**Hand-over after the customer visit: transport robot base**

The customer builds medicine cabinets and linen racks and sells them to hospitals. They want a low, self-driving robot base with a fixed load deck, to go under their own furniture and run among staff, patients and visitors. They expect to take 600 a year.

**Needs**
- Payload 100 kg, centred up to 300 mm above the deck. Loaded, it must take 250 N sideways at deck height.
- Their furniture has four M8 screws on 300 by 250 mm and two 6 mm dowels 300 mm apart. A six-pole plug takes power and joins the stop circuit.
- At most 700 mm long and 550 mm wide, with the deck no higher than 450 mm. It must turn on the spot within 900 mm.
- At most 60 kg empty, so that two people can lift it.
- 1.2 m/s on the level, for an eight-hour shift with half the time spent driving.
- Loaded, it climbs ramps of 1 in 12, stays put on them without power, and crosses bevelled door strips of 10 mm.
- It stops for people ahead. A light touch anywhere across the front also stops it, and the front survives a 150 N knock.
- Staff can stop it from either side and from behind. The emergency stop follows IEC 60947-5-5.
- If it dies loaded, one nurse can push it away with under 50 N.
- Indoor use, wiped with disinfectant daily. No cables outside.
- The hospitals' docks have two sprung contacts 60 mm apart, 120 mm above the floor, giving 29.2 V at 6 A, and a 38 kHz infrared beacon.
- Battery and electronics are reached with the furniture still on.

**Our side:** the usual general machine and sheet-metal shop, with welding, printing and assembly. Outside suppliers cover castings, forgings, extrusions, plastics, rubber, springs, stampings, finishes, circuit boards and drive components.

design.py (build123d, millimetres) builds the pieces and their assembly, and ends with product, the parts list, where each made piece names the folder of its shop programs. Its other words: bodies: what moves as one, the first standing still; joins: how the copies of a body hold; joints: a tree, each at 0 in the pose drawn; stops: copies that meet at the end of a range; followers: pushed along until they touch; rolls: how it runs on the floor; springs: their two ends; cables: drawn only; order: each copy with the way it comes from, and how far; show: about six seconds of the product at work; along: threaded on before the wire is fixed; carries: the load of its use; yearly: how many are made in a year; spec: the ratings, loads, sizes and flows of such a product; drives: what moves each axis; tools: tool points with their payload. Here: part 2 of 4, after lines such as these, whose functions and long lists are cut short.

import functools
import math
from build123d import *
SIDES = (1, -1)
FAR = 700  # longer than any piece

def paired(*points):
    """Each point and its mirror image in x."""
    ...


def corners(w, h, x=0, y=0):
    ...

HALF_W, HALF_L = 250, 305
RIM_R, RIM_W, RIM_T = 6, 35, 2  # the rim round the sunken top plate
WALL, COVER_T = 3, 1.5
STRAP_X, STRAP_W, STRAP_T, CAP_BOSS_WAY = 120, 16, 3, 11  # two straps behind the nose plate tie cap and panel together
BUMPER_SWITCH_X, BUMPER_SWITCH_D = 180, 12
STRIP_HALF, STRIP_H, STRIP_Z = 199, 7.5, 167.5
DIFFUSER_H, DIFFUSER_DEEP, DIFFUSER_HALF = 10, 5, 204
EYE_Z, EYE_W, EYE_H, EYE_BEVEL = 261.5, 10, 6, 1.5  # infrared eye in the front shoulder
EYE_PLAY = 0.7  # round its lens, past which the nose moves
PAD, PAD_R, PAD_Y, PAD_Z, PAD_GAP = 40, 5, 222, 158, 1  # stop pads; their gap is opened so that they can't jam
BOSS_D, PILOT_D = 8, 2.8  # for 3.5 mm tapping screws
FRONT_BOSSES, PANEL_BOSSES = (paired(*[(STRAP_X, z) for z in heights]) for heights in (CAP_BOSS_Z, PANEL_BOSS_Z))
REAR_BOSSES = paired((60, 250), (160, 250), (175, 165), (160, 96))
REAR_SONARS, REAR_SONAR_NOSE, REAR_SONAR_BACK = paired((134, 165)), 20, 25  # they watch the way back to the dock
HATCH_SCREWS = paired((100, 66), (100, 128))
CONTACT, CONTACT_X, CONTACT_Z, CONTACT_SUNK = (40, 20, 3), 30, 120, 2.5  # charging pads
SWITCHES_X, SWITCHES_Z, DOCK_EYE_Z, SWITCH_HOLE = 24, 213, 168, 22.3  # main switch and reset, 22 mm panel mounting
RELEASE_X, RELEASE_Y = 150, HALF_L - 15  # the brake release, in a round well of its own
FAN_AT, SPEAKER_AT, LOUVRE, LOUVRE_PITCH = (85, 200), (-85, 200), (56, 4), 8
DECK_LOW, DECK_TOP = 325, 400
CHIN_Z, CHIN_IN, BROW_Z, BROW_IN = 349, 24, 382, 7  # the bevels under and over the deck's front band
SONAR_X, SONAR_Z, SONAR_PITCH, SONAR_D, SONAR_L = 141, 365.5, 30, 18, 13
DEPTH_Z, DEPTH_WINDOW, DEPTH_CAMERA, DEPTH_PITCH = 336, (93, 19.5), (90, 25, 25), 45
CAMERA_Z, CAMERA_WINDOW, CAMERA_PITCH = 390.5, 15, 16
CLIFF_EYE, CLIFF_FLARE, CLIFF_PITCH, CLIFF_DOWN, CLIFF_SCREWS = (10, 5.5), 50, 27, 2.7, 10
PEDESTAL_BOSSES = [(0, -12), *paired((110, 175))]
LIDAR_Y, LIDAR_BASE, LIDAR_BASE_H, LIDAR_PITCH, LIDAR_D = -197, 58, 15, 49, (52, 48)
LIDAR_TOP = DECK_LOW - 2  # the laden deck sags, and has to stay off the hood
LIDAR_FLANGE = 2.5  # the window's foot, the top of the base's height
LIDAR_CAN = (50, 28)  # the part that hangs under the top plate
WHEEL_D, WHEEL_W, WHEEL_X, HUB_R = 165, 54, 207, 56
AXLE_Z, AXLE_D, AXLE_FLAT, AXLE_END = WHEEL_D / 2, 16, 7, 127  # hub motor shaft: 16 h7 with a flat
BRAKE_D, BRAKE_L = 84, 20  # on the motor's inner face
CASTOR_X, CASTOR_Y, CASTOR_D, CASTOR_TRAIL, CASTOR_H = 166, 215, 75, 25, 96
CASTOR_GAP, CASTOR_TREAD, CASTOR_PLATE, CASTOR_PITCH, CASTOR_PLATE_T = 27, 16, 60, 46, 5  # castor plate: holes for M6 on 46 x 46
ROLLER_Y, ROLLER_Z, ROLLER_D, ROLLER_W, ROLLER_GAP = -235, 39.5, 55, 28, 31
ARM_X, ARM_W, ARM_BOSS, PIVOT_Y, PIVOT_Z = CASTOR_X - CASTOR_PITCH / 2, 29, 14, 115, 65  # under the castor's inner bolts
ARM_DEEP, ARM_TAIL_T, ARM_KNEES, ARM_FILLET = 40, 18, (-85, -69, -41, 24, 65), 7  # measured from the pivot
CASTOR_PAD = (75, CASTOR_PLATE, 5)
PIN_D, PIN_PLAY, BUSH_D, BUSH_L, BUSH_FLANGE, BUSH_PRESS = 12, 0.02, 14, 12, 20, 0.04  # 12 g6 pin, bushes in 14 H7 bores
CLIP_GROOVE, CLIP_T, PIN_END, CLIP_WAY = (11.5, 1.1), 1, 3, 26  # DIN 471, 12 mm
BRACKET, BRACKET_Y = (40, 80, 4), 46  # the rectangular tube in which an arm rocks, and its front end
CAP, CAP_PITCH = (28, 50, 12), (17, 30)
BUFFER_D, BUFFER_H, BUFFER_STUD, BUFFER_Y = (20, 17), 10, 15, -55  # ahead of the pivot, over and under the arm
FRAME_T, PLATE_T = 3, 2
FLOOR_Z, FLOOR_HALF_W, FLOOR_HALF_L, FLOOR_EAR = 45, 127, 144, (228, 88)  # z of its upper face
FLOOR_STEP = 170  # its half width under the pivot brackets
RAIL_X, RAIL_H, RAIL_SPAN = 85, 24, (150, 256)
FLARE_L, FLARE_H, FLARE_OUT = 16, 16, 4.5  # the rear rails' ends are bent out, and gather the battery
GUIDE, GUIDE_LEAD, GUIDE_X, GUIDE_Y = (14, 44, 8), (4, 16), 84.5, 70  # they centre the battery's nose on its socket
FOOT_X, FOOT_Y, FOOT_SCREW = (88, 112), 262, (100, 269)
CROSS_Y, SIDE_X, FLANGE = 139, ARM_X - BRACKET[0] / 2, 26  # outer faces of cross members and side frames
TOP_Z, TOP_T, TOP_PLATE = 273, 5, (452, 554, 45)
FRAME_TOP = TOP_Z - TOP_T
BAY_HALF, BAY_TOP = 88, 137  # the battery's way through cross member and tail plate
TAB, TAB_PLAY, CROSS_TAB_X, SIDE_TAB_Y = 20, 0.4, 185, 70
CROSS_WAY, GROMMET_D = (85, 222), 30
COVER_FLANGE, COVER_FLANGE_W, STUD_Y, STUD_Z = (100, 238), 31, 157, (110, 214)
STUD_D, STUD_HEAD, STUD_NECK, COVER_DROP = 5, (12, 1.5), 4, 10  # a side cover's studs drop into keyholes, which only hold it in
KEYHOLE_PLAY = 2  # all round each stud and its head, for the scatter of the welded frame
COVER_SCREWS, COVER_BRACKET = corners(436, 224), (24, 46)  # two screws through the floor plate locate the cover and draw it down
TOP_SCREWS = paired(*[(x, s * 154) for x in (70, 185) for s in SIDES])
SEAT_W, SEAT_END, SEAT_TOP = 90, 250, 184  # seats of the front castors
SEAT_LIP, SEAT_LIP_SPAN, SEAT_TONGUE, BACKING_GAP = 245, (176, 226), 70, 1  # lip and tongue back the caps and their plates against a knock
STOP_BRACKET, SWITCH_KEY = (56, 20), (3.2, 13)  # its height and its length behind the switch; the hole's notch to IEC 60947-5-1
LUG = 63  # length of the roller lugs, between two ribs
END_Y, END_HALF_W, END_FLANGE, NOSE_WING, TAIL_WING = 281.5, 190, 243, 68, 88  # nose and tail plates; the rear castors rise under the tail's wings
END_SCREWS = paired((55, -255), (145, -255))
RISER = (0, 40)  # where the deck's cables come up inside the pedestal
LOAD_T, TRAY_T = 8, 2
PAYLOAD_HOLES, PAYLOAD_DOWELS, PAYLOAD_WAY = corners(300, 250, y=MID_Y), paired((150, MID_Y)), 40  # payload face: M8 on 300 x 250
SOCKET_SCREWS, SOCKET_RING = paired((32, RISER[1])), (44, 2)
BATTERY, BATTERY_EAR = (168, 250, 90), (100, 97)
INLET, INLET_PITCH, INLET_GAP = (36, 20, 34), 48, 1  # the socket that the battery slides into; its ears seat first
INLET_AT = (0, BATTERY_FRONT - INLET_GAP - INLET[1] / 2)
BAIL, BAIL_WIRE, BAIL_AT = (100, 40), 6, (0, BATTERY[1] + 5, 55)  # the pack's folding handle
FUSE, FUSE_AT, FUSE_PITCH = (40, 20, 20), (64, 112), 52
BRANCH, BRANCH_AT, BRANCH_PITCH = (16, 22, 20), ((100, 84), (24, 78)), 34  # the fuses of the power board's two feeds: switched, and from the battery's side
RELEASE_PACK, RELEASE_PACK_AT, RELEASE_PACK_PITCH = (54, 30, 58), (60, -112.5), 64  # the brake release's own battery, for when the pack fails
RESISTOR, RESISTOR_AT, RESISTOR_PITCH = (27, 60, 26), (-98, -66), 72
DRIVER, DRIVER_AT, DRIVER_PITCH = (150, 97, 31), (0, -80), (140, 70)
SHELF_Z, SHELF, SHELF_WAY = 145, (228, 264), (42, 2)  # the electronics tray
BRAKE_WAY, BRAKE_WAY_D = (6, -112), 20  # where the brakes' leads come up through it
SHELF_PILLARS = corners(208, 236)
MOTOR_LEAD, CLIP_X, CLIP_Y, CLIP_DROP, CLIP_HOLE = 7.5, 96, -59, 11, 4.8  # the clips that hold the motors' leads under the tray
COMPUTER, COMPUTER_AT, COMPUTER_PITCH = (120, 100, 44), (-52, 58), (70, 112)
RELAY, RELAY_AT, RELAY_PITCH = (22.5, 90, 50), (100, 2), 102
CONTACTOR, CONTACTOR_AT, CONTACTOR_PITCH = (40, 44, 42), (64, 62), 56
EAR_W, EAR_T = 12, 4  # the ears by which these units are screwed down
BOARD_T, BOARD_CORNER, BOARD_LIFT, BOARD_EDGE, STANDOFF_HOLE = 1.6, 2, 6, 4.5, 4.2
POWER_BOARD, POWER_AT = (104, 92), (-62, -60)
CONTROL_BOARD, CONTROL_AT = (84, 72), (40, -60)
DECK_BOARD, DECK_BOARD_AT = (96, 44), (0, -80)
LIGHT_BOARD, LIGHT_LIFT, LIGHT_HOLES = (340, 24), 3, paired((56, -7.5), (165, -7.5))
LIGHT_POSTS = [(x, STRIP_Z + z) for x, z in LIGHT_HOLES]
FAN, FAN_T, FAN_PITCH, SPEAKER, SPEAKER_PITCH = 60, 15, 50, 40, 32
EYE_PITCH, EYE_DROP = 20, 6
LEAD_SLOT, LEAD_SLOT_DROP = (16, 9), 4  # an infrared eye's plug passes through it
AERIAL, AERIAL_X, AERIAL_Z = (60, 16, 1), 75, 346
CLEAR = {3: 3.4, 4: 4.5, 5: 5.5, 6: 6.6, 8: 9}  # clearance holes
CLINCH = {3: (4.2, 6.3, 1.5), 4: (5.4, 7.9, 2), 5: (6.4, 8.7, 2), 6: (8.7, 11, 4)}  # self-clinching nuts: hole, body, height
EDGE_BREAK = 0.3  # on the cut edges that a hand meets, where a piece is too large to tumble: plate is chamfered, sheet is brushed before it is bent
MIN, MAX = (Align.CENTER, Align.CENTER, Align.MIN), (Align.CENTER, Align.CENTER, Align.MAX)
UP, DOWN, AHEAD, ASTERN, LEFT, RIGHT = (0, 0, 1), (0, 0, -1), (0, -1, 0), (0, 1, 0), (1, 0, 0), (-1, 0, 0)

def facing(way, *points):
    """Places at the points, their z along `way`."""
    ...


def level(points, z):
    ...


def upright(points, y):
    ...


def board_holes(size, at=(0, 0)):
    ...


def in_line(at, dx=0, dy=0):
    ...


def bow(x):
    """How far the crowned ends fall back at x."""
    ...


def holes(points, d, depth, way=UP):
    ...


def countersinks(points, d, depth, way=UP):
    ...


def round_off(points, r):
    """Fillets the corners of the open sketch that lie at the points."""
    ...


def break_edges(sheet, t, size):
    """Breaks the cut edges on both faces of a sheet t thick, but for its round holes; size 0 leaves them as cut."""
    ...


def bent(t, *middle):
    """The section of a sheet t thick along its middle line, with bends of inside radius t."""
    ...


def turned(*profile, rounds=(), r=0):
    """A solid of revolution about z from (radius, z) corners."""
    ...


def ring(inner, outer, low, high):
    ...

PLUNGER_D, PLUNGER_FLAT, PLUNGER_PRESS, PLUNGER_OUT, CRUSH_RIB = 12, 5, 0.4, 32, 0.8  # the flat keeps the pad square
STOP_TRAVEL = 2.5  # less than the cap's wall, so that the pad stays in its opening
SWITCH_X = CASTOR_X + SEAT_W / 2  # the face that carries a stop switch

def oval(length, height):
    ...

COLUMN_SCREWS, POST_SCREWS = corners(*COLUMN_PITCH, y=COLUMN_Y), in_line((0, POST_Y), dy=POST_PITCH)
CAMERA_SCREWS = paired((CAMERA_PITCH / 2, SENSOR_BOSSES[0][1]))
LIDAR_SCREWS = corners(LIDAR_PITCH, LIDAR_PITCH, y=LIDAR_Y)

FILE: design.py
END_PLATE_SCREWS = END_SCREWS + [(x, -y) for x, y in END_SCREWS]


def make_top_plate():
    with BuildPart() as plate:
        with BuildSketch():
            RectangleRounded(*TOP_PLATE)
        extrude(amount=TOP_T)
        holes([(0, LIDAR_Y, 0)], LIDAR_CAN[0] + 1, TOP_T)
        holes([(*RISER, 0)], GROMMET_D, TOP_T)
        holes(level(LIDAR_SCREWS, 0), 3, TOP_T)
        holes(level(COLUMN_SCREWS, 0), CLEAR[8], TOP_T)
        holes(level(PEDESTAL_BOSSES, 0), 4, TOP_T)
        countersinks(level(TOP_SCREWS, TOP_T), 6, TOP_T)
        countersinks(level(END_PLATE_SCREWS, TOP_T), 4, TOP_T)
        countersinks(level(POST_SCREWS, 0), 5, TOP_T, DOWN)
    return plate.part


# ================================================================ welded frame
FOOT_SCREWS = corners(2 * FOOT_SCREW[0], 2 * FOOT_SCREW[1])
DRIVER_SCREWS, INLET_SCREWS, RESISTOR_SCREWS = corners(*DRIVER_PITCH, *DRIVER_AT), in_line(INLET_AT, INLET_PITCH), in_line(RESISTOR_AT, dy=RESISTOR_PITCH)
FLOOR_STUDS = DRIVER_SCREWS + INLET_SCREWS + RESISTOR_SCREWS


def make_floor_plate(edge_break=EDGE_BREAK):
    """z = 0 on its upper face. The turned-up edges of its tongues are the battery's rails."""
    t, neck = FRAME_T, RAIL_X - FRAME_T
    quarter = [FLOOR_EAR, (FLOOR_EAR[0], FLOOR_HALF_L), (neck, FLOOR_HALF_L), (neck, FOOT_Y), (FOOT_X[1], FOOT_Y), (FOOT_X[1], END_Y)]
    waist = [(FLOOR_HALF_W, -FLOOR_EAR[1]), (FLOOR_HALF_W, BRACKET_Y - t), (FLOOR_STEP, BRACKET_Y - t), (FLOOR_STEP, FLOOR_EAR[1])]
    half = [(x, -y) for x, y in quarter[::-1]] + waist + quarter
    spans = ((-RAIL_SPAN[1], -RAIL_SPAN[0]), (RAIL_SPAN[0], RAIL_SPAN[1] - FLARE_L - 2 * t))
    with BuildPart() as floor:
        with BuildSketch():
            Polygon(*half, *[(-x, y) for x, y in half[::-1]], align=None)
            round_off(paired(*[p for p in half if p[0] != neck]), 4)
            with Locations(*paired(*[(neck, y) for start, end in spans for y in (start - t, end + t)])):
                Circle(t, mode=Mode.SUBTRACT)  # bend reliefs
            with Locations((0, ROLLER_Y)):  # for the roller and the way of its bolt
                Rectangle(ROLLER_GAP + 2 * t, LUG, mode=Mode.SUBTRACT)
                SlotOverall(152, 26, mode=Mode.SUBTRACT)
            with Locations(*corners(2 * CROSS_TAB_X, 2 * CROSS_Y - t)):
                Rectangle(TAB + TAB_PLAY, t + TAB_PLAY, mode=Mode.SUBTRACT)
            with Locations(*corners(2 * SIDE_X - t, 2 * SIDE_TAB_Y)):
                Rectangle(t + TAB_PLAY, TAB + TAB_PLAY, mode=Mode.SUBTRACT)
        extrude(amount=-t)
        for s in SIDES:
            rail = bent(t, (s * (neck - 2 * t), -t / 2), (s * (RAIL_X + t / 2), -t / 2), (s * (RAIL_X + t / 2), RAIL_H))
            for start, end in spans:
                extrude(Plane.XZ.offset(-start) * rail, end - start, dir=ASTERN)
            x = s * (RAIL_X + t / 2)
            flare = bent(t, (x, spans[1][1] - t), (x, RAIL_SPAN[1] - FLARE_L), (x + s * FLARE_OUT, RAIL_SPAN[1]))
            extrude(Plane.XY.offset(RAIL_H) * flare, FLARE_H, dir=DOWN)
        for d, points in ((4, FLOOR_STUDS), (CLEAR[5], SHELF_PILLARS + COVER_SCREWS), (CLEAR[4], FOOT_SCREWS)):
            holes(level(points, 0), d, t)
        break_edges(floor, t, edge_break)
    return floor.part


def make_cross_member():
    """y = 0 on its outer face; its flanges turn to -y."""
    t = FRAME_T
    side, top = HALF_W - COVER_T, FRAME_TOP
    half = [(BAY_HALF, BAY_TOP), (BAY_HALF, FLOOR_Z), (FLOOR_EAR[0], FLOOR_Z), (side - 2 * t, COVER_FLANGE[0]), (side - 2 * t, COVER_FLANGE[1]), (HALF_W - RIM_W, top - 2 * t)]
    with BuildPart() as member:
        with BuildSketch(Plane.XZ):
            Polygon(*half, *[(-x, z) for x, z in half[::-1]], align=None)
            round_off(paired(half[0]), 6)
            with Locations(*paired((CROSS_TAB_X, FLOOR_Z))):
                Rectangle(TAB, 2 * t - 1)
            with Locations((0, 205)):
                SlotOverall(80, 50, mode=Mode.SUBTRACT)
            with Locations(*paired((CASTOR_X, 163))):
                RectangleRounded(56, 56, 12, mode=Mode.SUBTRACT)
            with Locations(*paired((ARM_X, FLOOR_Z + BRACKET[1] / 2))):  # at the rear, the swing arms pass here
                RectangleRounded(BRACKET[0] - 2 * BRACKET[2], BRACKET[1] - 2 * BRACKET[2], BRACKET[2], mode=Mode.SUBTRACT)
            with Locations(*paired((SWITCH_X - t / 2, PAD_Z))):  # and the stop brackets' tabs go in here
                Rectangle(t + TAB_PLAY, TAB + TAB_PLAY, mode=Mode.SUBTRACT)
            with Locations(*paired((180, 224))):
                SlotOverall(76, 36, mode=Mode.SUBTRACT)
            with Locations(*paired(CROSS_WAY)):
                Circle(GROMMET_D / 2, mode=Mode.SUBTRACT)
        extrude(amount=-t)
        extrude(Plane.YZ * bent(t, (t / 2, top - 3 * t), (t / 2, top - t / 2), (-FLANGE, top - t / 2)), HALF_W - RIM_W, both=True)
        for s in SIDES:
            flange = bent(t, (s * (side - 3 * t), t / 2), (s * (side - t / 2), t / 2), (s * (side - t / 2), -COVER_FLANGE_W))
            extrude(Plane.XY.offset(COVER_FLANGE[0]) * flange, COVER_FLANGE[1] - COVER_FLANGE[0], dir=UP)
        with BuildSketch(Plane.YZ), Locations(*[(CROSS_Y - STUD_Y, z + COVER_DROP) for z in STUD_Z]):  # keyholes
            Circle(STUD_HEAD[0] / 2 + KEYHOLE_PLAY)
            with Locations((0, -COVER_DROP / 2)):
                SlotCenterToCenter(COVER_DROP, STUD_D + 2 * KEYHOLE_PLAY, rotation=90)
        extrude(amount=HALF_W, both=True, mode=Mode.SUBTRACT)
        holes([(x, y + CROSS_Y, top) for x, y in TOP_SCREWS if y < 0], CLINCH[6][0], t)
    return member.part


def make_left_side_frame():
    """x = 0 on its outer face; its flange turns to +x. With the side cover off, all that lies on the tray is unplugged and unscrewed through its upper window."""
    t, half = FRAME_T, CROSS_Y - FRAME_T
    with BuildPart() as frame:
        with BuildSketch(Plane.YZ):
            with Locations((0, FLOOR_Z)):
                Rectangle(2 * half, FRAME_TOP - 2 * t - FLOOR_Z, align=(Align.CENTER, Align.MIN))
            with Locations(*paired((SIDE_TAB_Y, FLOOR_Z))):
                Rectangle(TAB, 2 * t - 1)
            with Locations((-26, 94)):
                RectangleRounded(112, 60, 16, mode=Mode.SUBTRACT)
            with Locations((0, 201)):
                RectangleRounded(208, 90, 16, mode=Mode.SUBTRACT)
        extrude(amount=-t)
        extrude(Plane.XZ * bent(t, (-t / 2, FRAME_TOP - 3 * t), (-t / 2, FRAME_TOP - t / 2), (FLANGE, FRAME_TOP - t / 2)), half, both=True)
        holes([(0, PIVOT_Y, PIVOT_Z)], CLIP_WAY, t, LEFT)
    return frame.part


def make_right_side_frame():
    return mirror(make_left_side_frame(), Plane.YZ)


def make_castor_seat():
    """A channel; the origin is the top of the castor's swivel, and the welded end lies to +y."""
    t, x, high = FRAME_T, (SEAT_W - FRAME_T) / 2, SEAT_TOP - CASTOR_H
    root, end = CASTOR_Y - CROSS_Y, CASTOR_Y - SEAT_END
    with BuildPart() as seat:
        extrude(Plane.XZ.offset(-root) * bent(t, (-x, high), (-x, t / 2), (x, t / 2), (x, high)), root - end, dir=AHEAD)
        chamfer(seat.edges().filter_by(Axis.X).group_by(Axis.Z)[-1].group_by(Axis.Y)[0], 8)
        for s in SIDES:
            lip = bent(t, (s * x, high - t), (s * x, high + 1.5 * t), (s * (SEAT_LIP - CASTOR_X), high + 1.5 * t))
            extrude(Plane.XZ.offset(SEAT_LIP_SPAN[0] - CASTOR_Y) * lip, SEAT_LIP_SPAN[1] - SEAT_LIP_SPAN[0], dir=AHEAD)
        with BuildSketch():
            RectangleRounded(SEAT_TONGUE, 2 * (END_Y - PLATE_T - BACKING_GAP - CASTOR_Y), 4)
        extrude(amount=t)
        holes([(0, root / 2, high / 2)], 44, SEAT_W, LEFT)
        holes(level(corners(CASTOR_PITCH, CASTOR_PITCH), 0), 6, t)
    return seat.part


def make_stop_bracket():
    """A channel; the origin is the middle of its switch's mounting face, and the welded end lies to -y."""
    t, (h, end), (key_w, key_out) = FRAME_T, STOP_BRACKET, SWITCH_KEY
    root, lip, z = CROSS_Y - PAD_Y, SEAT_LIP - SWITCH_X, (h - t) / 2
    with BuildPart() as bracket:
        extrude(Plane.XZ.offset(-root) * bent(t, (lip, -z), (-t / 2, -z), (-t / 2, z), (lip, z)), end - root, dir=ASTERN)
        for k, size in ((0, 2 * t), (-1, 16)):  # clear of the cross member's bend, and of the rear cap's corner
            chamfer(bracket.edges().filter_by(Axis.Z).group_by(Axis.X)[-1].group_by(Axis.Y)[k], size)
        with Locations((-t / 2, root, 0)):
            Box(t, 2 * t - 1, TAB)
        with BuildSketch(Plane.YZ):
            Circle(SWITCH_HOLE / 2)
            Rectangle(key_out, key_w, align=(Align.MAX, Align.CENTER))
        extrude(amount=-t, mode=Mode.SUBTRACT)
    return bracket.part


def make_roller_lug():
    with BuildPart() as lug:
        with BuildSketch():
            top = FLOOR_Z + RAIL_H - ROLLER_Z
            outline = [(-LUG / 2, 0), (-8, -11), (8, -11), (LUG / 2, 0), (LUG / 2, top), (-LUG / 2, top)]
            Polygon(*outline, align=None)
            round_off(outline[:4], 4)
            Circle(8.4 / 2, mode=Mode.SUBTRACT)
        extrude(amount=FRAME_T)
    return lug.part


def make_roller_rib():
    """It carries the roller's load across the floor's tongue."""
    with BuildPart() as rib:
        with BuildSketch() as outline:
            Rectangle(2 * RAIL_X - TAB_PLAY, RAIL_H, align=(Align.CENTER, Align.MIN))
            chamfer(outline.vertices().group_by(Axis.Y)[0], FRAME_T)
        extrude(amount=FRAME_T)
    return rib.part


def make_battery_guide():
    """x = 0 on its guiding edge, which has a lead-in at both ends."""
    (w, length, t), (back, run) = GUIDE, GUIDE_LEAD
    half = [(0, length / 2 - run), (back, length / 2), (w, length / 2)]
    with BuildPart() as guide:
        with BuildSketch():
            Polygon(*[(x, -y) for x, y in half], *half[::-1], align=None)
        extrude(amount=t)
    return guide.part


def eye_screws(z):
    return paired((EYE_PITCH / 2, z - EYE_DROP))


def lead_slot(z):
    """The slot in an end plate behind the eye at height z."""
    extrude(Plane.XZ.offset(END_Y) * Pos(0, z - EYE_DROP - LEAD_SLOT_DROP) * Rot(0, 0, 90) * oval(*LEAD_SLOT), -PLATE_T, mode=Mode.SUBTRACT)


def end_plate(wing):
    """The portal that carries an end cap: feet on the floor plate, a flange under the top plate."""
    t, wall = PLATE_T, PLATE_T / 2 - END_Y
    half = [(FOOT_X[0], BAY_TOP), (FOOT_X[0], 0), (FOOT_X[1], 0), (FOOT_X[1], wing), (END_HALF_W, wing), (END_HALF_W, FRAME_TOP + t)]
    with BuildPart() as plate:
        extrude(Plane.YZ * bent(t, (-FOOT_Y, FLOOR_Z + t / 2), (wall, FLOOR_Z + t / 2), (wall, FRAME_TOP - t / 2), (-END_FLANGE, FRAME_TOP - t / 2)), END_HALF_W + t, both=True)
        with BuildSketch(Plane.XZ):
            Polygon(*half, *[(-x, z) for x, z in half[::-1]], align=None)
            round_off(paired(half[0]), 2)
            round_off(paired(*half[3:5]), 6)
        extrude(amount=FAR, mode=Mode.INTERSECT)
        holes(level(END_SCREWS, FRAME_TOP) + level(FOOT_SCREWS[:2], FLOOR_Z), CLINCH[4][0], t)
    return plate.part


BUMPER_SWITCHES = paired((BUMPER_SWITCH_X, STRIP_Z))

def make_nose_plate(edge_break=EDGE_BREAK):
    with BuildPart() as plate:
        add(end_plate(NOSE_WING))
        with BuildSketch(Plane.XZ.offset(END_Y)):
            with Locations(*paired((54, 211))):
                RectangleRounded(88, 50, 10)
            with Locations((0, STRIP_Z)):
                RectangleRounded(24, 16, 3)  # for the light board's plug
        extrude(amount=-PLATE_T, mode=Mode.SUBTRACT)
        lead_slot(EYE_Z)
        for d, points in ((CAP_BOSS_WAY, FRONT_BOSSES), (BOSS_D + 0.7, PANEL_BOSSES), (BUMPER_SWITCH_D + 0.2, BUMPER_SWITCHES), (CLEAR[3], eye_screws(EYE_Z)), (STANDOFF_HOLE, LIGHT_POSTS)):
            holes(upright(points, -END_Y), d, PLATE_T, AHEAD)
        break_edges(plate, PLATE_T, edge_break)
    return plate.part


FAN_SCREWS, SPEAKER_SCREWS = corners(FAN_PITCH, FAN_PITCH, *FAN_AT), corners(SPEAKER_PITCH, SPEAKER_PITCH, *SPEAKER_AT)
BATTERY_SCREWS = paired(BATTERY_EAR)
TAIL_NUTS = ((CLINCH[3][0], SPEAKER_SCREWS), (CLINCH[4][0], HATCH_SCREWS + FAN_SCREWS), (CLINCH[5][0], BATTERY_SCREWS))
CONTACT_WAYS, CONTACT_WAY_D = paired((CONTACT_X, 152)), 12  # where the charging leads pass the tail plate


def make_tail_plate():
    with BuildPart() as plate:
        add(end_plate(TAIL_WING))
        with BuildSketch(Plane.XZ.offset(END_Y)), Locations((0, SWITCHES_Z)):
            SlotOverall(2 * SWITCHES_X + 36, 36)
        extrude(amount=-PLATE_T, mode=Mode.SUBTRACT)
        lead_slot(DOCK_EYE_Z)
        plain = ((4, REAR_BOSSES), (CLEAR[3], eye_screws(DOCK_EYE_Z)), (SONAR_D + 0.3, REAR_SONARS), (FAN - 3, [FAN_AT]), (SPEAKER - 5, [SPEAKER_AT]), (CONTACT_WAY_D, CONTACT_WAYS),
                 (SWITCH_HOLE + 8, [(RELEASE_X, SWITCHES_Z)]))
        for d, points in plain + TAIL_NUTS:
            holes(upright(points, -END_Y), d, PLATE_T, AHEAD)
    return plate.part


SHELF_SCREWS = [*corners(*COMPUTER_PITCH, *COMPUTER_AT), *in_line(FUSE_AT, FUSE_PITCH), *in_line(RELEASE_PACK_AT, RELEASE_PACK_PITCH),
                *[p for at, pitch in ((RELAY_AT, RELAY_PITCH), (CONTACTOR_AT, CONTACTOR_PITCH)) for p in in_line(at, dy=pitch)],
                *[p for at in BRANCH_AT for p in in_line(at, dy=BRANCH_PITCH)]]
SHELF_STANDOFFS = board_holes(POWER_BOARD, POWER_AT) + board_holes(CONTROL_BOARD, CONTROL_AT)


def make_electronics_tray():
    t, y = TRAY_T, (SHELF[1] - TRAY_T) / 2
    with BuildPart() as tray:
        extrude(Plane.YZ * bent(t, (-y, 14), (-y, t / 2), (y, t / 2), (y, 14)), SHELF[0] / 2, both=True)
        for d, points in ((CLEAR[5], SHELF_PILLARS), (CLINCH[4][0], SHELF_SCREWS), (STANDOFF_HOLE, SHELF_STANDOFFS), (GROMMET_D, [SHELF_WAY]), (BRAKE_WAY_D, [BRAKE_WAY]),
                          (CLIP_HOLE, paired((CLIP_X, CLIP_Y)))):
            holes(level(points, 0), d, t)
    return tray.part


# ================================================================ suspension
ARM_TAP, ARM_DRILL, BUSH_LEAD, PIN_LEAD = 17, 19.5, 0.8, 0.8
ARM_SEAT = (-PIVOT_Y, AXLE_Z - PIVOT_Z)  # the motor's axle; this and the following in (y, z) about the pivot
ARM_NOSE = (ARM_SEAT[0] - CAP[1] / 2, ARM_SEAT[1] - AXLE_FLAT + 0.5)  # the cap bears on the axle's flat, and stays clear of the arm
ARM_TAIL = (CASTOR_Y + CASTOR_PLATE / 2 - PIVOT_Y, CASTOR_H + CASTOR_PAD[2] - PIVOT_Z)
ARM_BOLTS = in_line((0, CASTOR_Y - PIVOT_Y), dy=CASTOR_PITCH)


def onto_boss(y, z, way):
    """Where a line from (y, z) touches the arm's boss."""
    angle = math.atan2(z, y) + way * math.acos(ARM_BOSS / math.hypot(y, z))
    return ARM_BOSS * math.cos(angle), ARM_BOSS * math.sin(angle)


def arm_outline():
    """In (y, z) about the pivot, with the seat for the motor's axle open below."""
    (a, b, c, d, e), (nose, chin), (tail, sole) = ARM_KNEES, ARM_NOSE, ARM_TAIL
    knees = [(a, chin), (b, 0), (c, 0), (e, sole), (e, sole + ARM_TAIL_T), (d, ARM_DEEP), (nose, ARM_DEEP)]
    ends = [(tail, sole), (tail, sole + ARM_TAIL_T)]
    with BuildSketch() as outline:
        Polygon(ARM_NOSE, *knees[:3], onto_boss(c, 0, 1), onto_boss(e, sole, -1), knees[3], *ends, *knees[4:], align=None)
        Circle(ARM_BOSS)
        round_off(knees, ARM_FILLET)
        round_off([ARM_NOSE, *ends], 2)
        with Locations((ARM_SEAT[0], ARM_SEAT[1] - AXLE_D / 2)):
            SlotCenterToCenter(AXLE_D, AXLE_D, rotation=90, mode=Mode.SUBTRACT)
    return outline.sketch


def make_swing_arm():
    with BuildPart() as arm:
        extrude(Plane.YZ * arm_outline(), ARM_W / 2, both=True)
        holes([(0, 0, 0)], BUSH_D, ARM_W, LEFT)
        chamfer(arm.edges().filter_by(GeomType.CIRCLE).filter_by(lambda e: abs(e.radius - BUSH_D / 2) < 0.01 and abs(e.arc_center.Y) < 1), BUSH_LEAD)
        holes(level(corners(*CAP_PITCH, y=ARM_SEAT[0]), ARM_NOSE[1]) + [(0, BUFFER_Y, z) for z in (0, ARM_DEEP)], 6, ARM_TAP)
        holes(level(ARM_BOLTS, ARM_TAIL[1]), CLEAR[6], ARM_TAIL_T)
    return arm.part


def make_castor_pad():
    """It carries the half of a rear castor's plate that lies beside the arm."""
    with BuildPart() as pad:
        with BuildSketch():
            RectangleRounded(*CASTOR_PAD[:2], 5)
        extrude(amount=CASTOR_PAD[2])
        holes(level(corners(CASTOR_PITCH, CASTOR_PITCH), 0), CLEAR[6], CASTOR_PAD[2])
    return pad.part


BRACKET_L = CROSS_Y - FRAME_T - BRACKET_Y


def make_pivot_bracket():
    """A tube along y; the origin is the middle of its front end. It is welded into the corner of floor, side frame and cross member."""
    w, h, t = BRACKET
    with BuildPart() as bracket:
        with BuildSketch(Plane.XZ):
            RectangleRounded(w, h, 2 * t)
            RectangleRounded(w - 2 * t, h - 2 * t, t, mode=Mode.SUBTRACT)
        extrude(amount=-BRACKET_L)
        holes([(0, PIVOT_Y - BRACKET_Y, PIVOT_Z - FLOOR_Z - h / 2)], PIN_D, w, LEFT)
    return bracket.part


GROOVE_AT = BRACKET[0] / 2 + 0.2
PIN_HALF = GROOVE_AT + CLIP_GROOVE[1] + PIN_END


def make_pivot_pin():
    r, root, outer = (PIN_D - PIN_PLAY) / 2, CLIP_GROOVE[0] / 2, GROOVE_AT + CLIP_GROOVE[1]
    half = [(r, GROOVE_AT), (root, GROOVE_AT), (root, outer), (r, outer), (r, PIN_HALF - PIN_LEAD), (r - PIN_LEAD, PIN_HALF), (0, PIN_HALF)]
    return turned(*[(x, -z) for x, z in half[::-1]], *half)


def make_axle_cap():
    with BuildPart() as cap:
        Box(*CAP, align=MIN)
        holes(level(corners(*CAP_PITCH), 0), CLEAR[6], CAP[2])
    return cap.part


def swing_to(y, z, height):
    """Degrees by which the arm turns until its point (y, z), ahead of the pivot, lies `height` above it."""
    return round(math.degrees(math.atan2(z, -y) - math.asin(height / math.hypot(y, z))), 1)


TAIL_UP = swing_to(BUFFER_Y - BUFFER_D[1] / 2, -BUFFER_H, FLOOR_Z + BRACKET[2] - PIVOT_Z)
TAIL_DOWN = swing_to(BUFFER_Y - BUFFER_D[1] / 2, ARM_DEEP + BUFFER_H, FLOOR_Z + BRACKET[1] - BRACKET[2] - PIVOT_Z)


# ================================================================ boards
def bare_board(size, mounting):
    with BuildPart() as board:
        with BuildSketch():
            RectangleRounded(*size, BOARD_CORNER)
        extrude(amount=BOARD_T)
        holes(level(mounting, 0), 3.2, BOARD_T)
    return board.part


def make_power_board():
    return bare_board(POWER_BOARD, board_holes(POWER_BOARD))


def make_control_board():
    return bare_board(CONTROL_BOARD, board_holes(CONTROL_BOARD))


def make_deck_board():
    return bare_board(DECK_BOARD, board_holes(DECK_BOARD))


def make_light_board():
    return bare_board(LIGHT_BOARD, LIGHT_HOLES)


# ================================================================ bought: hub motor, about its axle, +z outward
BEARING = (17, 35, 10)  # 6003
BEARING_Z, STACK, AIR_GAP_R = (-20, 7), 26, 48.5
MAGNETS, AIR_GAP, MAGNET_T, BACK_IRON_T = 30, 0.5, 2, 3  # the magnets lie in a steel ring
TEETH, TOOTH_W, SLOT_R, SLOT_MOUTH, YOKE_R = 27, 5, (32, 46), 2, 28  # parallel teeth between tapering slots
ROTOR_R = AIR_GAP_R + AIR_GAP + MAGNET_T + BACK_IRON_T
AXLE_COLLAR = ARM_X + ARM_W / 2 - WHEEL_X


def make_hub_motor_tyre():
    r, w = WHEEL_D / 2, WHEEL_W / 2
    return turned((HUB_R, -w), (r, -w), (r, w), (HUB_R, w), rounds=[(r, -w), (r, w)], r=25)


def make_hub_motor_shell():
    w, seat, z = WHEEL_W / 2, BEARING[1] / 2, BEARING_Z[1]
    return turned((0, 21), (48, 21), (52, w), (HUB_R, w), (HUB_R, -21), (ROTOR_R, -21), (ROTOR_R, 17), (21, 17), (21, z), (seat, z), (seat, 17), (14, 17), (14, 18.5), (0, 18.5))


def make_hub_motor_cover():
    w, seat, z = WHEEL_W / 2, BEARING[1] / 2, BEARING_Z[0]
    return turned((14, -w), (HUB_R, -w), (HUB_R, -21), (ROTOR_R, -21), (ROTOR_R, -18), (49, -18), (49, -23), (21, -23), (21, -10), (seat, -10), (seat, z), (14, z))


def make_hub_motor_magnets():
    with BuildPart() as magnets:
        add(ring(AIR_GAP_R + AIR_GAP, ROTOR_R, -STACK / 2, STACK / 2))
        with PolarLocations(AIR_GAP_R + AIR_GAP, MAGNETS):
            Box(2 * MAGNET_T, 1, STACK, mode=Mode.SUBTRACT)
    return magnets.part


def stator_teeth():
    with BuildSketch() as teeth:
        Circle(AIR_GAP_R)
        Circle(SLOT_R[1], mode=Mode.SUBTRACT)
        Circle(SLOT_R[0])
        with PolarLocations(sum(SLOT_R) / 2, TEETH, 180 / TEETH):
            Rectangle(SLOT_R[1] - SLOT_R[0] + 2, TOOTH_W)
        with PolarLocations(AIR_GAP_R - 1, TEETH):
            Rectangle(4, SLOT_MOUTH, mode=Mode.SUBTRACT)
        Circle(YOKE_R, mode=Mode.SUBTRACT)
    return teeth.sketch


def make_hub_motor_stator():
    with BuildPart() as stator:
        extrude(stator_teeth(), STACK / 2, both=True)
        add(ring(10, YOKE_R + 0.5, -3, 3))
    return stator.part


def make_hub_motor_winding():
    with BuildPart() as winding:
        add(ring(33, 45, -STACK / 2 - 3, STACK / 2 + 3))
        extrude(stator_teeth(), STACK / 2, both=True, mode=Mode.SUBTRACT)
    return winding.part


def make_hub_motor_axle():
    r, end, seat = (AXLE_D - 0.02) / 2, AXLE_END - WHEEL_X, BEARING[0] / 2
    with BuildPart() as axle:
        add(turned((4, end), (r - 0.8, end), (r, end + 0.8), (r, AXLE_COLLAR), (11, AXLE_COLLAR), (11, -28), (seat, -28), (seat, -10), (10, -10), (10, 7), (seat, 7), (seat, 17), (0, 17), (0, -4), (4, -4)))
        with Locations((AXLE_FLAT, 0, AXLE_COLLAR)):
            Box(AXLE_D, AXLE_D, WHEEL_W, align=(Align.MIN, Align.CENTER, Align.MAX), mode=Mode.SUBTRACT)
    return axle.part


def make_hub_motor_encoder():
    with BuildPart() as encoder:
        add(ring(10, 26, -6.6, -5))
        with Locations((0, 0, -6.6)), PolarLocations(19, 3):
            Box(6, 8, 2.4, align=MAX)
    return encoder.part


BRAKE_FACE = -WHEEL_W / 2 - 0.5


def make_brake_body():
    """Magnet, springs, armature and end plate; it is keyed to the axle's collar."""
    r, z = BRAKE_D / 2, BRAKE_FACE
    return turned((11, z - BRAKE_L), (r, z - BRAKE_L), (r, z), (19, z), (19, z - 2.4), (r - 4, z - 2.4), (r - 4, z - 5.6), (11, z - 5.6))


def make_brake_disc():
    """It is splined to the motor's cover."""
    r, z = BRAKE_D / 2 - 5, BRAKE_FACE
    return turned((14, z - 5.5), (r, z - 5.5), (r, z - 2.5), (18, z - 2.5), (18, -WHEEL_W / 2), (14, -WHEEL_W / 2))


def make_hub_bearing_inner():
    return ring(BEARING[0] / 2, 11.4, 0, BEARING[2])


def make_hub_bearing_outer():
    return ring(11.45, BEARING[1] / 2, 0, BEARING[2])


def make_hub_motor_seal():
    return turned((8.55, -26), (14, -26), (14, -21), (12.5, -21), (12.5, -24.5), (10, -24.5), (8.2, -22.5))


# ================================================================ bought: castors and roller
CASTOR_AXLE = (0, CASTOR_TRAIL, CASTOR_D / 2 - CASTOR_H)
CASTOR_CAP = (28.5, 1, 1.5)  # the flush hub cap's radius, and the width and depth of the seam round it


def make_castor_plate():
    with BuildPart() as plate:
        with BuildSketch():
            RectangleRounded(CASTOR_PLATE, CASTOR_PLATE, 5)
        extrude(amount=-CASTOR_PLATE_T)
        Cylinder(22, 12, align=MAX)  # ball race
        Cylinder(5, 44, align=MAX)
        holes(level(corners(CASTOR_PITCH, CASTOR_PITCH), 0), CLEAR[6], CASTOR_PLATE_T)
    return plate.part


def make_castor_body():
    with BuildPart() as body:
        with Locations((0, 0, -12.05)):
            Cylinder(21, 6, align=MAX)
            Cylinder(CASTOR_GAP / 2 - 1, 42, align=MAX)
        with Locations(*facing(LEFT, CASTOR_AXLE)):
            Cylinder(26, CASTOR_GAP - 0.4)
            Cylinder(4, CASTOR_GAP + 2 * CASTOR_TREAD - 10)
        Cylinder(5.05, 44.2, align=MAX, mode=Mode.SUBTRACT)
    return body.part


def make_castor_wheel():
    r, w, (disc, gap, deep) = CASTOR_D / 2, CASTOR_TREAD, CASTOR_CAP
    seam = [(disc + gap, w), (disc + gap, w - deep), (disc, w - deep), (disc, w)]
    return turned((4.05, 0), (r, 0), (r, w), *seam, (0, w), (0, w - 4.8), (4.05, w - 4.8), rounds=[(r, 0), (r, w)], r=5.5)


def make_roller():
    r, w = ROLLER_D / 2, ROLLER_W / 2
    return turned((6.05, -w), (r, -w), (r, w), (6.05, w), rounds=[(r, -w), (r, w)], r=2)


def make_roller_sleeve():
    w, out = ROLLER_W / 2 + 0.1, ROLLER_GAP / 2
    return turned((4.1, -out), (8, -out), (8, -w), (6, -w), (6, w), (8, w), (8, out), (4.1, out))


# ================================================================ bought: sensors
def make_lidar_base():
    """z = 0 on the top plate."""
    with BuildPart() as base:
        with BuildSketch():
            RectangleRounded(LIDAR_BASE, LIDAR_BASE, 5)
        extrude(amount=LIDAR_BASE_H - LIDAR_FLANGE)
        Cylinder(LIDAR_CAN[0] / 2, LIDAR_CAN[1], align=MAX)
        chamfer(base.edges().group_by(Axis.Z)[0], 1)
        with Locations((0, 0, -LIDAR_CAN[1])):
            Box(26, 12, 5, align=MAX)  # sockets
        holes(level(corners(LIDAR_PITCH, LIDAR_PITCH), 0), CLEAR[3], LIDAR_BASE_H)
        holes([(0, 0, LIDAR_BASE_H)], 8.1, 16)
    return base.part


def make_lidar_window():
    low, high, (a, b) = LIDAR_BASE_H, LIDAR_TOP - TOP_Z, (d / 2 for d in LIDAR_D)
    with BuildPart() as hood:
        with BuildSketch(Plane.XY.offset(low)):
            RectangleRounded(LIDAR_BASE, LIDAR_BASE, 5)
            Circle(a - 1.5, mode=Mode.SUBTRACT)
        extrude(amount=-LIDAR_FLANGE)
        add(turned((a, low), (b, high), (0, high), (0, high - 2), (b - 1.5, high - 2), (a - 1.5, low)))
        holes(level(corners(LIDAR_PITCH, LIDAR_PITCH), low), CLEAR[3], LIDAR_FLANGE)
    return hood.part


def make_lidar_head():
    with BuildPart() as head:
        add(turned((0, -0.8), (4, -0.8), (4, LIDAR_BASE_H + 0.1), (20, LIDAR_BASE_H + 0.1), (20, LIDAR_BASE_H + 4), (14, LIDAR_BASE_H + 4), (14, 46), (0, 46)))
        split(bisect_by=Plane((0, 0, 32), z_dir=(0, -1, 1)), keep=Keep.BOTTOM)  # the mirror
    return head.part


def make_sonar():
    """z = 0 on its face."""
    r = SONAR_D / 2
    return turned((0, -0.4), (r - 1.2, -0.4), (r - 1.2, 0), (r - 0.4, 0), (r, -0.4), (r, -SONAR_L), (0, -SONAR_L))


def make_rear_sonar():
    """An M18 barrel; z = 0 under its collar."""
    with BuildPart() as sonar:
        add(Pos(0, 0, REAR_SONAR_NOSE) * make_sonar())
        with Locations((0, 0, REAR_SONAR_NOSE - SONAR_L)):
            Cylinder(SONAR_D / 2, REAR_SONAR_NOSE - SONAR_L + REAR_SONAR_BACK, align=MAX)
        extrude(hexagon(24), 3)
    return sonar.part


def make_depth_camera():
    """z = 0 on its back."""
    with BuildPart() as camera:
        extrude(oval(*DEPTH_CAMERA[:2]), DEPTH_CAMERA[2])
        holes(level([(-32, 0), (-18, 0), (4, 0), (32, 0)], DEPTH_CAMERA[2]), 9, 1)
        holes(level(in_line((0, 0), DEPTH_PITCH), 0), 3, 6)
    return camera.part


def make_cliff_sensor():
    with BuildPart() as sensor:
        extrude(oval(CLIFF_PITCH + 12, 12), 22)
        with Locations(*in_line((0, 0), CLIFF_PITCH)):
            Cylinder(CLIFF_EYE[1] / 2 - 0.2, 25.5, align=MIN)
        holes(level(in_line((0, 0), CLIFF_SCREWS), 0), 3, 6)
    return sensor.part


def make_camera():
    """z = 0 on its back, the origin between its screws."""
    rise = CAMERA_Z - CAMERA_SCREWS[0][1]
    with BuildPart() as camera:
        with Locations((0, 3, 0)):
            Box(CAMERA_PITCH + 8, 15, 7, align=MIN)
        with Locations(Location((0, rise - 3.5, 5), (-math.degrees(math.atan2(BROW_IN, DECK_TOP - BROW_Z)), 0, 0))):
            Cylinder(3.5, 6.5, align=MIN)
        holes(level(in_line((0, 0), CAMERA_PITCH), 0), 3, 5.5)
    return camera.part


def make_infrared_eye():
    """z = 0 on its back, the origin on its lens."""
    with BuildPart() as eye:
        with Locations((0, 1.5 - EYE_DROP + 2, 0)):
            Box(EYE_PITCH + 8, 15, 12, align=MIN)
        extrude(oval(EYE_W - 2 * EYE_PLAY, EYE_H - 2 * EYE_PLAY), 19)
        holes(level(eye_screws(0), 0), 3, 6)
    return eye.part


# ================================================================ bought: supply, drives and computer
CELL, CELL_GAP, CELLS_Y, PACK_WALL = (140, 100, 20), 0.5, 142, 2.5  # eight prismatic cells of 30 Ah in series, lying in two stacks
PACK_SCREWS, PACK_GUARD, GUARD_Y = corners(BATTERY[0] - 12, BATTERY[1] - 12, y=BATTERY[1] / 2), (150, 2, BATTERY[2] - 2 * PACK_WALL), 28
POLES, DATA_POLES = paired((8, 17)), paired((3, 26))
OUTLET, OUTLET_Z, POLE_SUNK, POLE_L = (36, 16, 22), 20, 3, 11.5  # the pack's live contacts lie out of reach in this block


def make_battery_case():
    """The origin lies under the middle of its inner end."""
    w, length, h = BATTERY
    with BuildPart() as case:
        with Locations((0, length / 2, 0)):
            Box(w, length, h - PACK_WALL, align=MIN)
        fillet(case.edges().filter_by(Axis.Y).group_by(Axis.Z)[0], 4)
        with BuildSketch(Plane.XY.offset(PACK_WALL)), Locations((0, length / 2)):
            RectangleRounded(w - 2 * PACK_WALL, length - 2 * PACK_WALL, 24)
        extrude(amount=h, mode=Mode.SUBTRACT)
        holes(level(PACK_SCREWS, h - PACK_WALL), 3, 9)
        with BuildSketch(Plane.XZ.offset(-length)), Locations((0, BATTERY_EAR[1] - FLOOR_Z)):
            RectangleRounded(2 * BATTERY_EAR[0] + 16, 20, 4)
        extrude(amount=PLATE_T)
        holes(upright(paired((BATTERY_EAR[0], BATTERY_EAR[1] - FLOOR_Z)), length), CLEAR[5], PLATE_T, AHEAD)
        add(make_battery_outlet(), mode=Mode.SUBTRACT)
        with Locations((0, 0, OUTLET_Z)):
            Box(OUTLET[0] - 3, 2 * PACK_WALL, OUTLET[2] - 3, mode=Mode.SUBTRACT)
        eyes = paired((BAIL[0] / 2 - 2 * BAIL_WIRE, *BAIL_AT[1:]))
        with Locations(*eyes):
            Box(BAIL_WIRE, 2 * (BAIL_AT[1] - length), 2 * BAIL_WIRE)
        holes(eyes, BAIL_WIRE + 0.4, BAIL_WIRE, LEFT)
    return case.part


def make_battery_bail():
    """It hangs from its eyes, about the x axis."""
    x, drop = BAIL[0] / 2, BAIL[1]
    half = [(x - 3 * BAIL_WIRE, 0, 0), (x, 0, 0), (x, 0, -drop)]
    with BuildPart() as bail:
        with BuildLine():
            wire = FilletPolyline(*half, *[(-u, v, w) for u, v, w in half[::-1]], radius=1.5 * BAIL_WIRE)
        with BuildSketch(Plane(wire @ 0, z_dir=wire % 0)):
            Circle(BAIL_WIRE / 2)
        sweep()
    return bail.part


def make_battery_outlet():
    """The case's wall lies in its groove."""
    w, deep, h = OUTLET
    with BuildPart() as outlet:
        with Locations((0, deep / 2, OUTLET_Z)):
            Box(w, deep, h)
        with BuildSketch(Plane.XZ.offset(-PACK_WALL)), Locations((0, OUTLET_Z)):
            Rectangle(w, h)
            Rectangle(w - 3, h - 3, mode=Mode.SUBTRACT)
        extrude(amount=PACK_WALL - 1, mode=Mode.SUBTRACT)
        with Locations(*facing(ASTERN, *upright(POLES, 0))):
            Cone(4.7, 3.2, POLE_SUNK, align=MIN, mode=Mode.SUBTRACT)
        with Locations(*facing(ASTERN, *upright(POLES, POLE_SUNK))):
            Cylinder(4.5, POLE_L, align=MIN, mode=Mode.SUBTRACT)
        holes(upright(DATA_POLES, 0), 2, deep - 2, AHEAD)
    return outlet.part


def make_battery_contact():
    return turned((3, 0), (4.5, 0), (4.5, POLE_L), (0, POLE_L), (0, POLE_L - 1), (3, POLE_L - 1))


def make_battery_lid():
    w, length, h = BATTERY
    with BuildPart() as lid:
        with Locations((0, length / 2, h)):
            Box(w, length, PACK_WALL, align=MAX)
        countersinks(level(PACK_SCREWS, h), 3, PACK_WALL)
    return lid.part


def make_battery_cells():
    """The cells between their two holders, which carry the links and have slots for the protection board."""
    w, length, h = BATTERY
    with BuildPart() as cells:
        with BuildSketch(Plane.XY.offset(PACK_WALL)):
            with Locations((0, length / 2)):
                RectangleRounded(w - 2 * PACK_WALL - 0.2, length - 2 * PACK_WALL - 0.2, 24)
                Rectangle(CELL[0], length, mode=Mode.SUBTRACT)
            with Locations((0, GUARD_Y)):
                Rectangle(PACK_GUARD[0] + 0.2, PACK_GUARD[1] + 0.2, mode=Mode.SUBTRACT)
        extrude(amount=h - 2 * PACK_WALL)
        with Locations(Plane.YZ * Pos(CELLS_Y, h / 2)), GridLocations(CELL[1] + CELL_GAP, CELL[2] + CELL_GAP, 2, 4):
            Box(*CELL[1:], CELL[0])
    return cells.part


def make_battery_guard():
    with BuildPart() as guard:
        with Locations((0, GUARD_Y, PACK_WALL)):
            Box(*PACK_GUARD, align=MIN)
        with Locations((0, GUARD_Y, PACK_WALL + PACK_GUARD[2] / 2)):
            Box(110, 8, 60, align=(Align.CENTER, Align.MIN, Align.CENTER))
    return guard.part


def ears(dx=0, dy=0, x=0):
    """Two screw ears, dx or dy apart."""
    extrude(Pos(x, 0) * Rot(0, 0, 90 if dy else 0) * oval(dx + dy + EAR_W, EAR_W), EAR_T)
    holes(level(in_line((x, 0), dx, dy), 0), CLEAR[4], EAR_T)


def eared(size, dx=0, dy=0, r=2):
    """A block with two screw ears."""
    with BuildPart() as block:
        Box(*size, align=MIN)
        fillet(block.edges().filter_by(Axis.Z), r)
        ears(dx, dy)
    return block.part


PIN_IN, PIN_OUT = 14, 13


def make_battery_socket():
    with BuildPart() as socket:
        add(eared(INLET, INLET_PITCH))
        for contact, poles in ((make_socket_contact(), POLES), (make_socket_data_contact(), DATA_POLES)):  # they are moulded in
            add([place * contact for place in facing(ASTERN, *upright(poles, INLET[1] / 2))], mode=Mode.SUBTRACT)
    return socket.part


def make_socket_contact():
    return turned((0, -PIN_IN), (4.5, -PIN_IN), (4.5, -2), (3, -2), (3, PIN_OUT - 1), (2, PIN_OUT), (0, PIN_OUT))


def make_socket_data_contact():
    return turned((0, -PIN_IN), (2, -PIN_IN), (2, -2), (1, -2), (1, PIN_OUT - 6), (0.4, PIN_OUT - 5), (0, PIN_OUT - 5))


def make_main_fuse():
    return eared(FUSE, FUSE_PITCH)


def make_branch_fuse():
    return eared(BRANCH, dy=BRANCH_PITCH)


def make_release_battery():
    return eared(RELEASE_PACK, RELEASE_PACK_PITCH)


def make_brake_resistor():
    with BuildPart() as resistor:
        add(eared(RESISTOR, dy=RESISTOR_PITCH))
        with Locations((0, 0, RESISTOR[2])), GridLocations(5, 0, 4, 1):
            Box(2.5, RESISTOR[1], 6, mode=Mode.SUBTRACT)
    return resistor.part


def make_servo_driver():
    w, d, h = DRIVER
    with BuildPart() as driver:
        Box(w, d, 3, align=MIN)
        with Locations((0, -6, 0)):
            Box(w - 22, d - 12, h, align=MIN)
        with Locations((0, -6, h)), GridLocations(8, 0, 9, 1):
            Box(4, d, 6, mode=Mode.SUBTRACT)
        with Locations(*[(x, d / 2 - 6, 0) for x in (-44, 0, 44)]):  # terminals: right motor, supply, left motor
            Box(34, 12, 19, align=MIN)
        holes(level(corners(*DRIVER_PITCH), 0), CLEAR[4], 3)
    return driver.part


def make_computer():
    """Its sockets face -x, out through the right side frame's window."""
    w, d, h = COMPUTER
    with BuildPart() as computer:
        Box(w, d, h, align=MIN)
        fillet(computer.edges().filter_by(Axis.Z), 5)
        with Locations((0, 0, h)), GridLocations(0, 8, 1, 11):
            Box(w, 4.5, 20, mode=Mode.SUBTRACT)
        for y, (tip, _) in COMPUTER_PORTS.values():
            extrude(Plane((-w / 2, y, h / 2), ASTERN, LEFT) * plug_section(tip), tip[-1] + 0.5, mode=Mode.SUBTRACT)
        for s in SIDES:
            ears(dy=COMPUTER_PITCH[1], x=s * COMPUTER_PITCH[0] / 2)
    return computer.part


# Plugs, the flat ones on edge: the tip and the grip, each as (width, height, length) or (diameter, length)
USB_A, RJ45 = ((4.5, 12, 12), (8, 16, 28)), ((8, 11.7, 14), (12, 14, 28))
DC_PLUG, SMB, JACK = ((5.5, 10), (10, 28)), ((6, 5), (7, 16)), ((3.5, 14), (8, 22))
COMPUTER_PORTS = {"supply": (-41, DC_PLUG), "control": (-29, USB_A), "lidar": (-16, RJ45), "depth": (-3, USB_A), "camera": (8, USB_A), "aerial 1": (18, SMB), "aerial 2": (28, SMB), "speaker": (38, JACK)}


def plug_section(size, more=0):
    across = [v + more for v in size[:-1]]
    with BuildSketch() as section:
        RectangleRounded(*across, 0.5) if len(across) > 1 else Circle(across[0] / 2)
    return section.sketch


def make_plug(kind):
    """z = 0 on the socket's face. The socket's springs grip its tip."""
    tip, grip = kind
    with BuildPart() as plug:
        extrude(plug_section(grip), grip[-1])
        extrude(plug_section(tip, 0.04), -tip[-1])
        ends = plug.edges().group_by(Axis.Z)
        chamfer(ends[0] + ends[-1], 0.4)
    return plug.part


def make_safety_relay():
    with BuildPart() as relay:
        Box(*RELAY, align=MIN)
        with Locations(*level(in_line((0, 0), dy=RELAY[1]), RELAY[2])):
            Box(RELAY[0], 16, 20, mode=Mode.SUBTRACT)
        ears(dy=RELAY_PITCH)
    return relay.part


def make_contactor():
    with BuildPart() as contactor:
        add(eared(CONTACTOR, dy=CONTACTOR_PITCH, r=8))
        with Locations(*level(in_line((0, 0), dy=24), CONTACTOR[2])):
            Cylinder(6, 5, align=MIN)
        with Locations((0, 0, CONTACTOR[2])):
            Box(24, 2, 9, align=MIN)
    return contactor.part


def make_payload_socket():
    """z = 0 under the load plate. Its six contacts are sleeves, sunk in the floor of its well."""
    bore, cord = SOCKET_RING
    with BuildPart() as socket:
        extrude(oval(2 * SOCKET_SCREWS[0][0] + 12, bore + 5 * cord), -8)
        add(turned((0, -16), (12, -16), (12, 0), (PAYLOAD_WAY / 2 - 0.2, 0), (PAYLOAD_WAY / 2 - 0.2, LOAD_T), (14, LOAD_T), (14, 1), (0, 1)))
        add(ring(bore / 2 - 0.2, bore / 2 + 1.25 * cord, -0.75 * cord, 0), mode=Mode.SUBTRACT)
        with Locations((0, 0, 1)), PolarLocations(8, 6):
            Hole(1.2, 12)
        holes(level(in_line((0, 0), 2 * SOCKET_SCREWS[0][0]), 0), 4, 8)
    return socket.part

def make_payload_cap():
    """The sealed plug that fills the well, and closes the stop loop, while nothing is plugged in."""
    with BuildPart() as cap:
        add(turned((0, 1), (14, 1), (14, LOAD_T), (0, LOAD_T)))
        with Locations((0, 0, LOAD_T)):
            Box(16, 2.4, 5, mode=Mode.SUBTRACT)
    return cap.part


def switch_body(collar, deep, chamber):
    """A 22 mm panel switch: z = 0 on the panel, `chamber` the room of its moving part as (radius, z) from the axis up."""
    return turned((0, -deep), (10, -deep), (10, -14), (11, -14), (11, 0), (14.5, 0), (14.5, collar), *chamber[::-1])


def make_stop_switch():
    r, (key_w, key_out) = PLUNGER_D / 2 + 0.05, SWITCH_KEY
    with BuildPart() as switch:
        add(switch_body(8, 42, [(0, -3 - STOP_TRAVEL), (8.1, -3 - STOP_TRAVEL), (8.1, 0), (r, 0), (r, 8)]))
        with Locations((PLUNGER_FLAT + 0.05, 0, 0)):
            Box(2, PLUNGER_D, 8, align=(Align.MIN, Align.CENTER, Align.MIN))
        with Locations((key_out - 0.2, 0, 0)):
            Box(3, key_w - 0.2, FRAME_T - 0.5, align=(Align.MAX, Align.CENTER, Align.MAX))
    return switch.part


def make_stop_plunger():
    r = PLUNGER_D / 2
    with BuildPart() as plunger:
        add(turned((0, -3), (8, -3), (8, 0), (r, 0), (r, PLUNGER_OUT - 0.5), (r - 0.5, PLUNGER_OUT), (0, PLUNGER_OUT)))
        with Locations((PLUNGER_FLAT, 0, 0)):
            Box(2, PLUNGER_D, PLUNGER_OUT, align=(Align.MIN, Align.CENTER, Align.MIN), mode=Mode.SUBTRACT)
    return plunger.part


ESTOP_COLLAR, ESTOP_HEAD, ESTOP_RISE, ESTOP_TRAVEL, ESTOP_NECK, ESTOP_DEEP = (29.5, 11), (40, 19), 39, 5, 13, 47


def make_emergency_stop():
    """z = 0 on the panel."""
    r, h = ESTOP_COLLAR[0] / 2, ESTOP_COLLAR[1]
    return turned((0, -ESTOP_NECK), (11, -ESTOP_NECK), (11, 0), (r, 0), (r, h), (9.15, h), (9.15, h - ESTOP_TRAVEL - 1), (0, h - ESTOP_TRAVEL - 1), rounds=[(r, h)], r=1.2)


def make_emergency_stop_head():
    r, low, foot = ESTOP_HEAD[0] / 2, ESTOP_RISE - ESTOP_HEAD[1], ESTOP_COLLAR[1] - 1
    return turned((0, foot), (9, foot), (9, low), (r, low), (r, ESTOP_RISE), (0, ESTOP_RISE), rounds=[(r, ESTOP_RISE)], r=ESTOP_HEAD[1] / 2)


def make_emergency_stop_contacts():
    with BuildPart() as contacts:
        with BuildSketch(Plane.XY.offset(-ESTOP_NECK)):
            RectangleRounded(ESTOP_COLLAR[0], ESTOP_COLLAR[0], 2)
        extrude(amount=-6)
        with Locations((0, 0, -ESTOP_DEEP)), GridLocations(0, 10, 1, 2):
            Box(38, 9.7, ESTOP_DEEP - ESTOP_NECK - 6, align=MIN)
    return contacts.part


BUMPER_BARREL, BUMPER_BODY, BUMPER_PIN, BUMPER_STROKE = 7, (18, 18, 24), 3.5, 3.5
BUMPER_TIP = round(HALF_L - bow(BUMPER_SWITCH_X) - WALL - DIFFUSER_DEEP - END_Y + PLATE_T - 0.1, 1)  # it lies against the diffuser


def make_bumper_switch():
    """z = 0 on the nose plate's inner face."""
    with BuildPart() as switch:
        Box(*BUMPER_BODY, align=MAX)
        Cylinder(BUMPER_SWITCH_D / 2, BUMPER_BARREL, align=MIN)
        holes([(0, 0, BUMPER_BARREL)], 2 * BUMPER_PIN + 0.1, BUMPER_BARREL + BUMPER_STROKE)
    return switch.part


def make_bumper_plunger():
    return turned((0, 0), (BUMPER_PIN, 0), (BUMPER_PIN, BUMPER_TIP), (0, BUMPER_TIP), rounds=[(BUMPER_PIN, BUMPER_TIP)], r=BUMPER_PIN - 1)


RESET_TRAVEL = 2


def make_reset_button():
    return switch_body(2, 36, [(0, -5 - RESET_TRAVEL), (9.1, -5 - RESET_TRAVEL), (9.1, -3), (8.05, -3), (8.05, 2)])


def make_reset_key():
    return turned((0, -5), (9, -5), (9, -3), (8, -3), (8, 2), (0, 2))


def make_rotary_switch():
    return switch_body(2, 46, [(0, -10), (7.1, -10), (7.1, -7), (4.05, -7), (4.05, 2)])


def make_rotary_switch_knob():
    with BuildPart() as knob:
        add(turned((0, -9.9), (7, -9.9), (7, -7.1), (4, -7.1), (4, 2.1), (13.5, 2.1), (13.5, 4), (0, 4)))
        extrude(Plane.XY.offset(4) * oval(26, 7), 5)
    return knob.part


def make_fan_frame():
    with BuildPart() as frame:
        with BuildSketch():
            RectangleRounded(FAN, FAN, 4)
            Circle(FAN / 2 - 1.5, mode=Mode.SUBTRACT)
        extrude(amount=FAN_T)
        Cylinder(14.5, 2.4, align=MIN)
        with PolarLocations(21.5, 3, 45):
            Box(16, 3.8, 2.4, align=MIN)
        Cylinder(1.5, FAN_T - 3, align=MIN)
        holes(level(corners(FAN_PITCH, FAN_PITCH), 0), 4.3, FAN_T)
    return frame.part


def make_fan_rotor():
    with BuildPart() as rotor:
        add(turned((1.55, 2.5), (14.5, 2.5), (14.5, FAN_T - 0.5), (0, FAN_T - 0.5), (0, FAN_T - 2.9), (1.55, FAN_T - 2.9)))
        with Locations((0, 0, FAN_T / 2 + 1)), PolarLocations(19.5, 7):
            Box(14, 13, 1, rotation=(42, 0, 0))
    return rotor.part


def make_speaker():
    with BuildPart() as speaker:
        with BuildSketch():
            RectangleRounded(SPEAKER, SPEAKER, 4)
        extrude(amount=2)
        add(turned((0, 2), (18, 2), (12, 10), (14, 10), (14, 18), (0, 18)))
        Cone(17, 6, 7, align=MIN, mode=Mode.SUBTRACT)
        holes(level(corners(SPEAKER_PITCH, SPEAKER_PITCH), 0), CLEAR[3], 2)
    return speaker.part


def make_aerial():
    with BuildPart() as aerial:
        Box(*AERIAL, align=MIN)
    return aerial.part


def make_ring_terminal():
    with BuildPart() as terminal:
        add(ring(2.15, 4, 0, TERMINAL_T))
        with Locations((0, 6, 0)):
            Box(4, 7, TERMINAL_T, align=MIN)
        with Locations(*facing(ASTERN, (0, 9, 2.5))):
            Cylinder(2.5, 9, align=MIN)
    return terminal.part


# ================================================================ bought: standard parts
KEY, HEAD, WASHER_T, FLANGE_NUT_H, PANEL_NUT_H, TERMINAL_T = {6: 5, 8: 6}, {6: 10, 8: 13}, 1.6, 4.6, 4, 0.8


def hexagon(flats):
    with BuildSketch() as outline:
        RegularPolygon(flats / 2, 6, major_radius=False)
    return outline.sketch


def socket_screw(d, length, head, key):
    """`head`: its outline from the shank up to the axis."""
    top, lead = head[-1][1], min(0.12 * d, 0.6)
    with BuildPart() as screw:
        add(turned((0, -length), (d / 2 - lead, -length), (d / 2, lead - length), *head))
        extrude(Plane.XY.offset(top) * hexagon(key), -0.4 * d, mode=Mode.SUBTRACT)
    return screw.part


@functools.cache
def make_cap_screw(d, length):  # ISO 4762
    r = HEAD[d] / 2
    return socket_screw(d, length, [(d / 2, 0), (r, 0), (r, 0.9 * d), (r - 0.1 * d, d), (0, d)], KEY[d])


@functools.cache
def make_button_screw(d, length):  # ISO 7380
    r, h = 0.95 * d if d < 6 else 0.875 * d, 0.55 * d
    return socket_screw(d, length, [(d / 2, 0), (r, 0), (r, 0.15 * h), (0.9 * r, 0.4 * h), (0.7 * r, 0.75 * h), (0.45 * r, h), (0, h)], 0.63 * d)
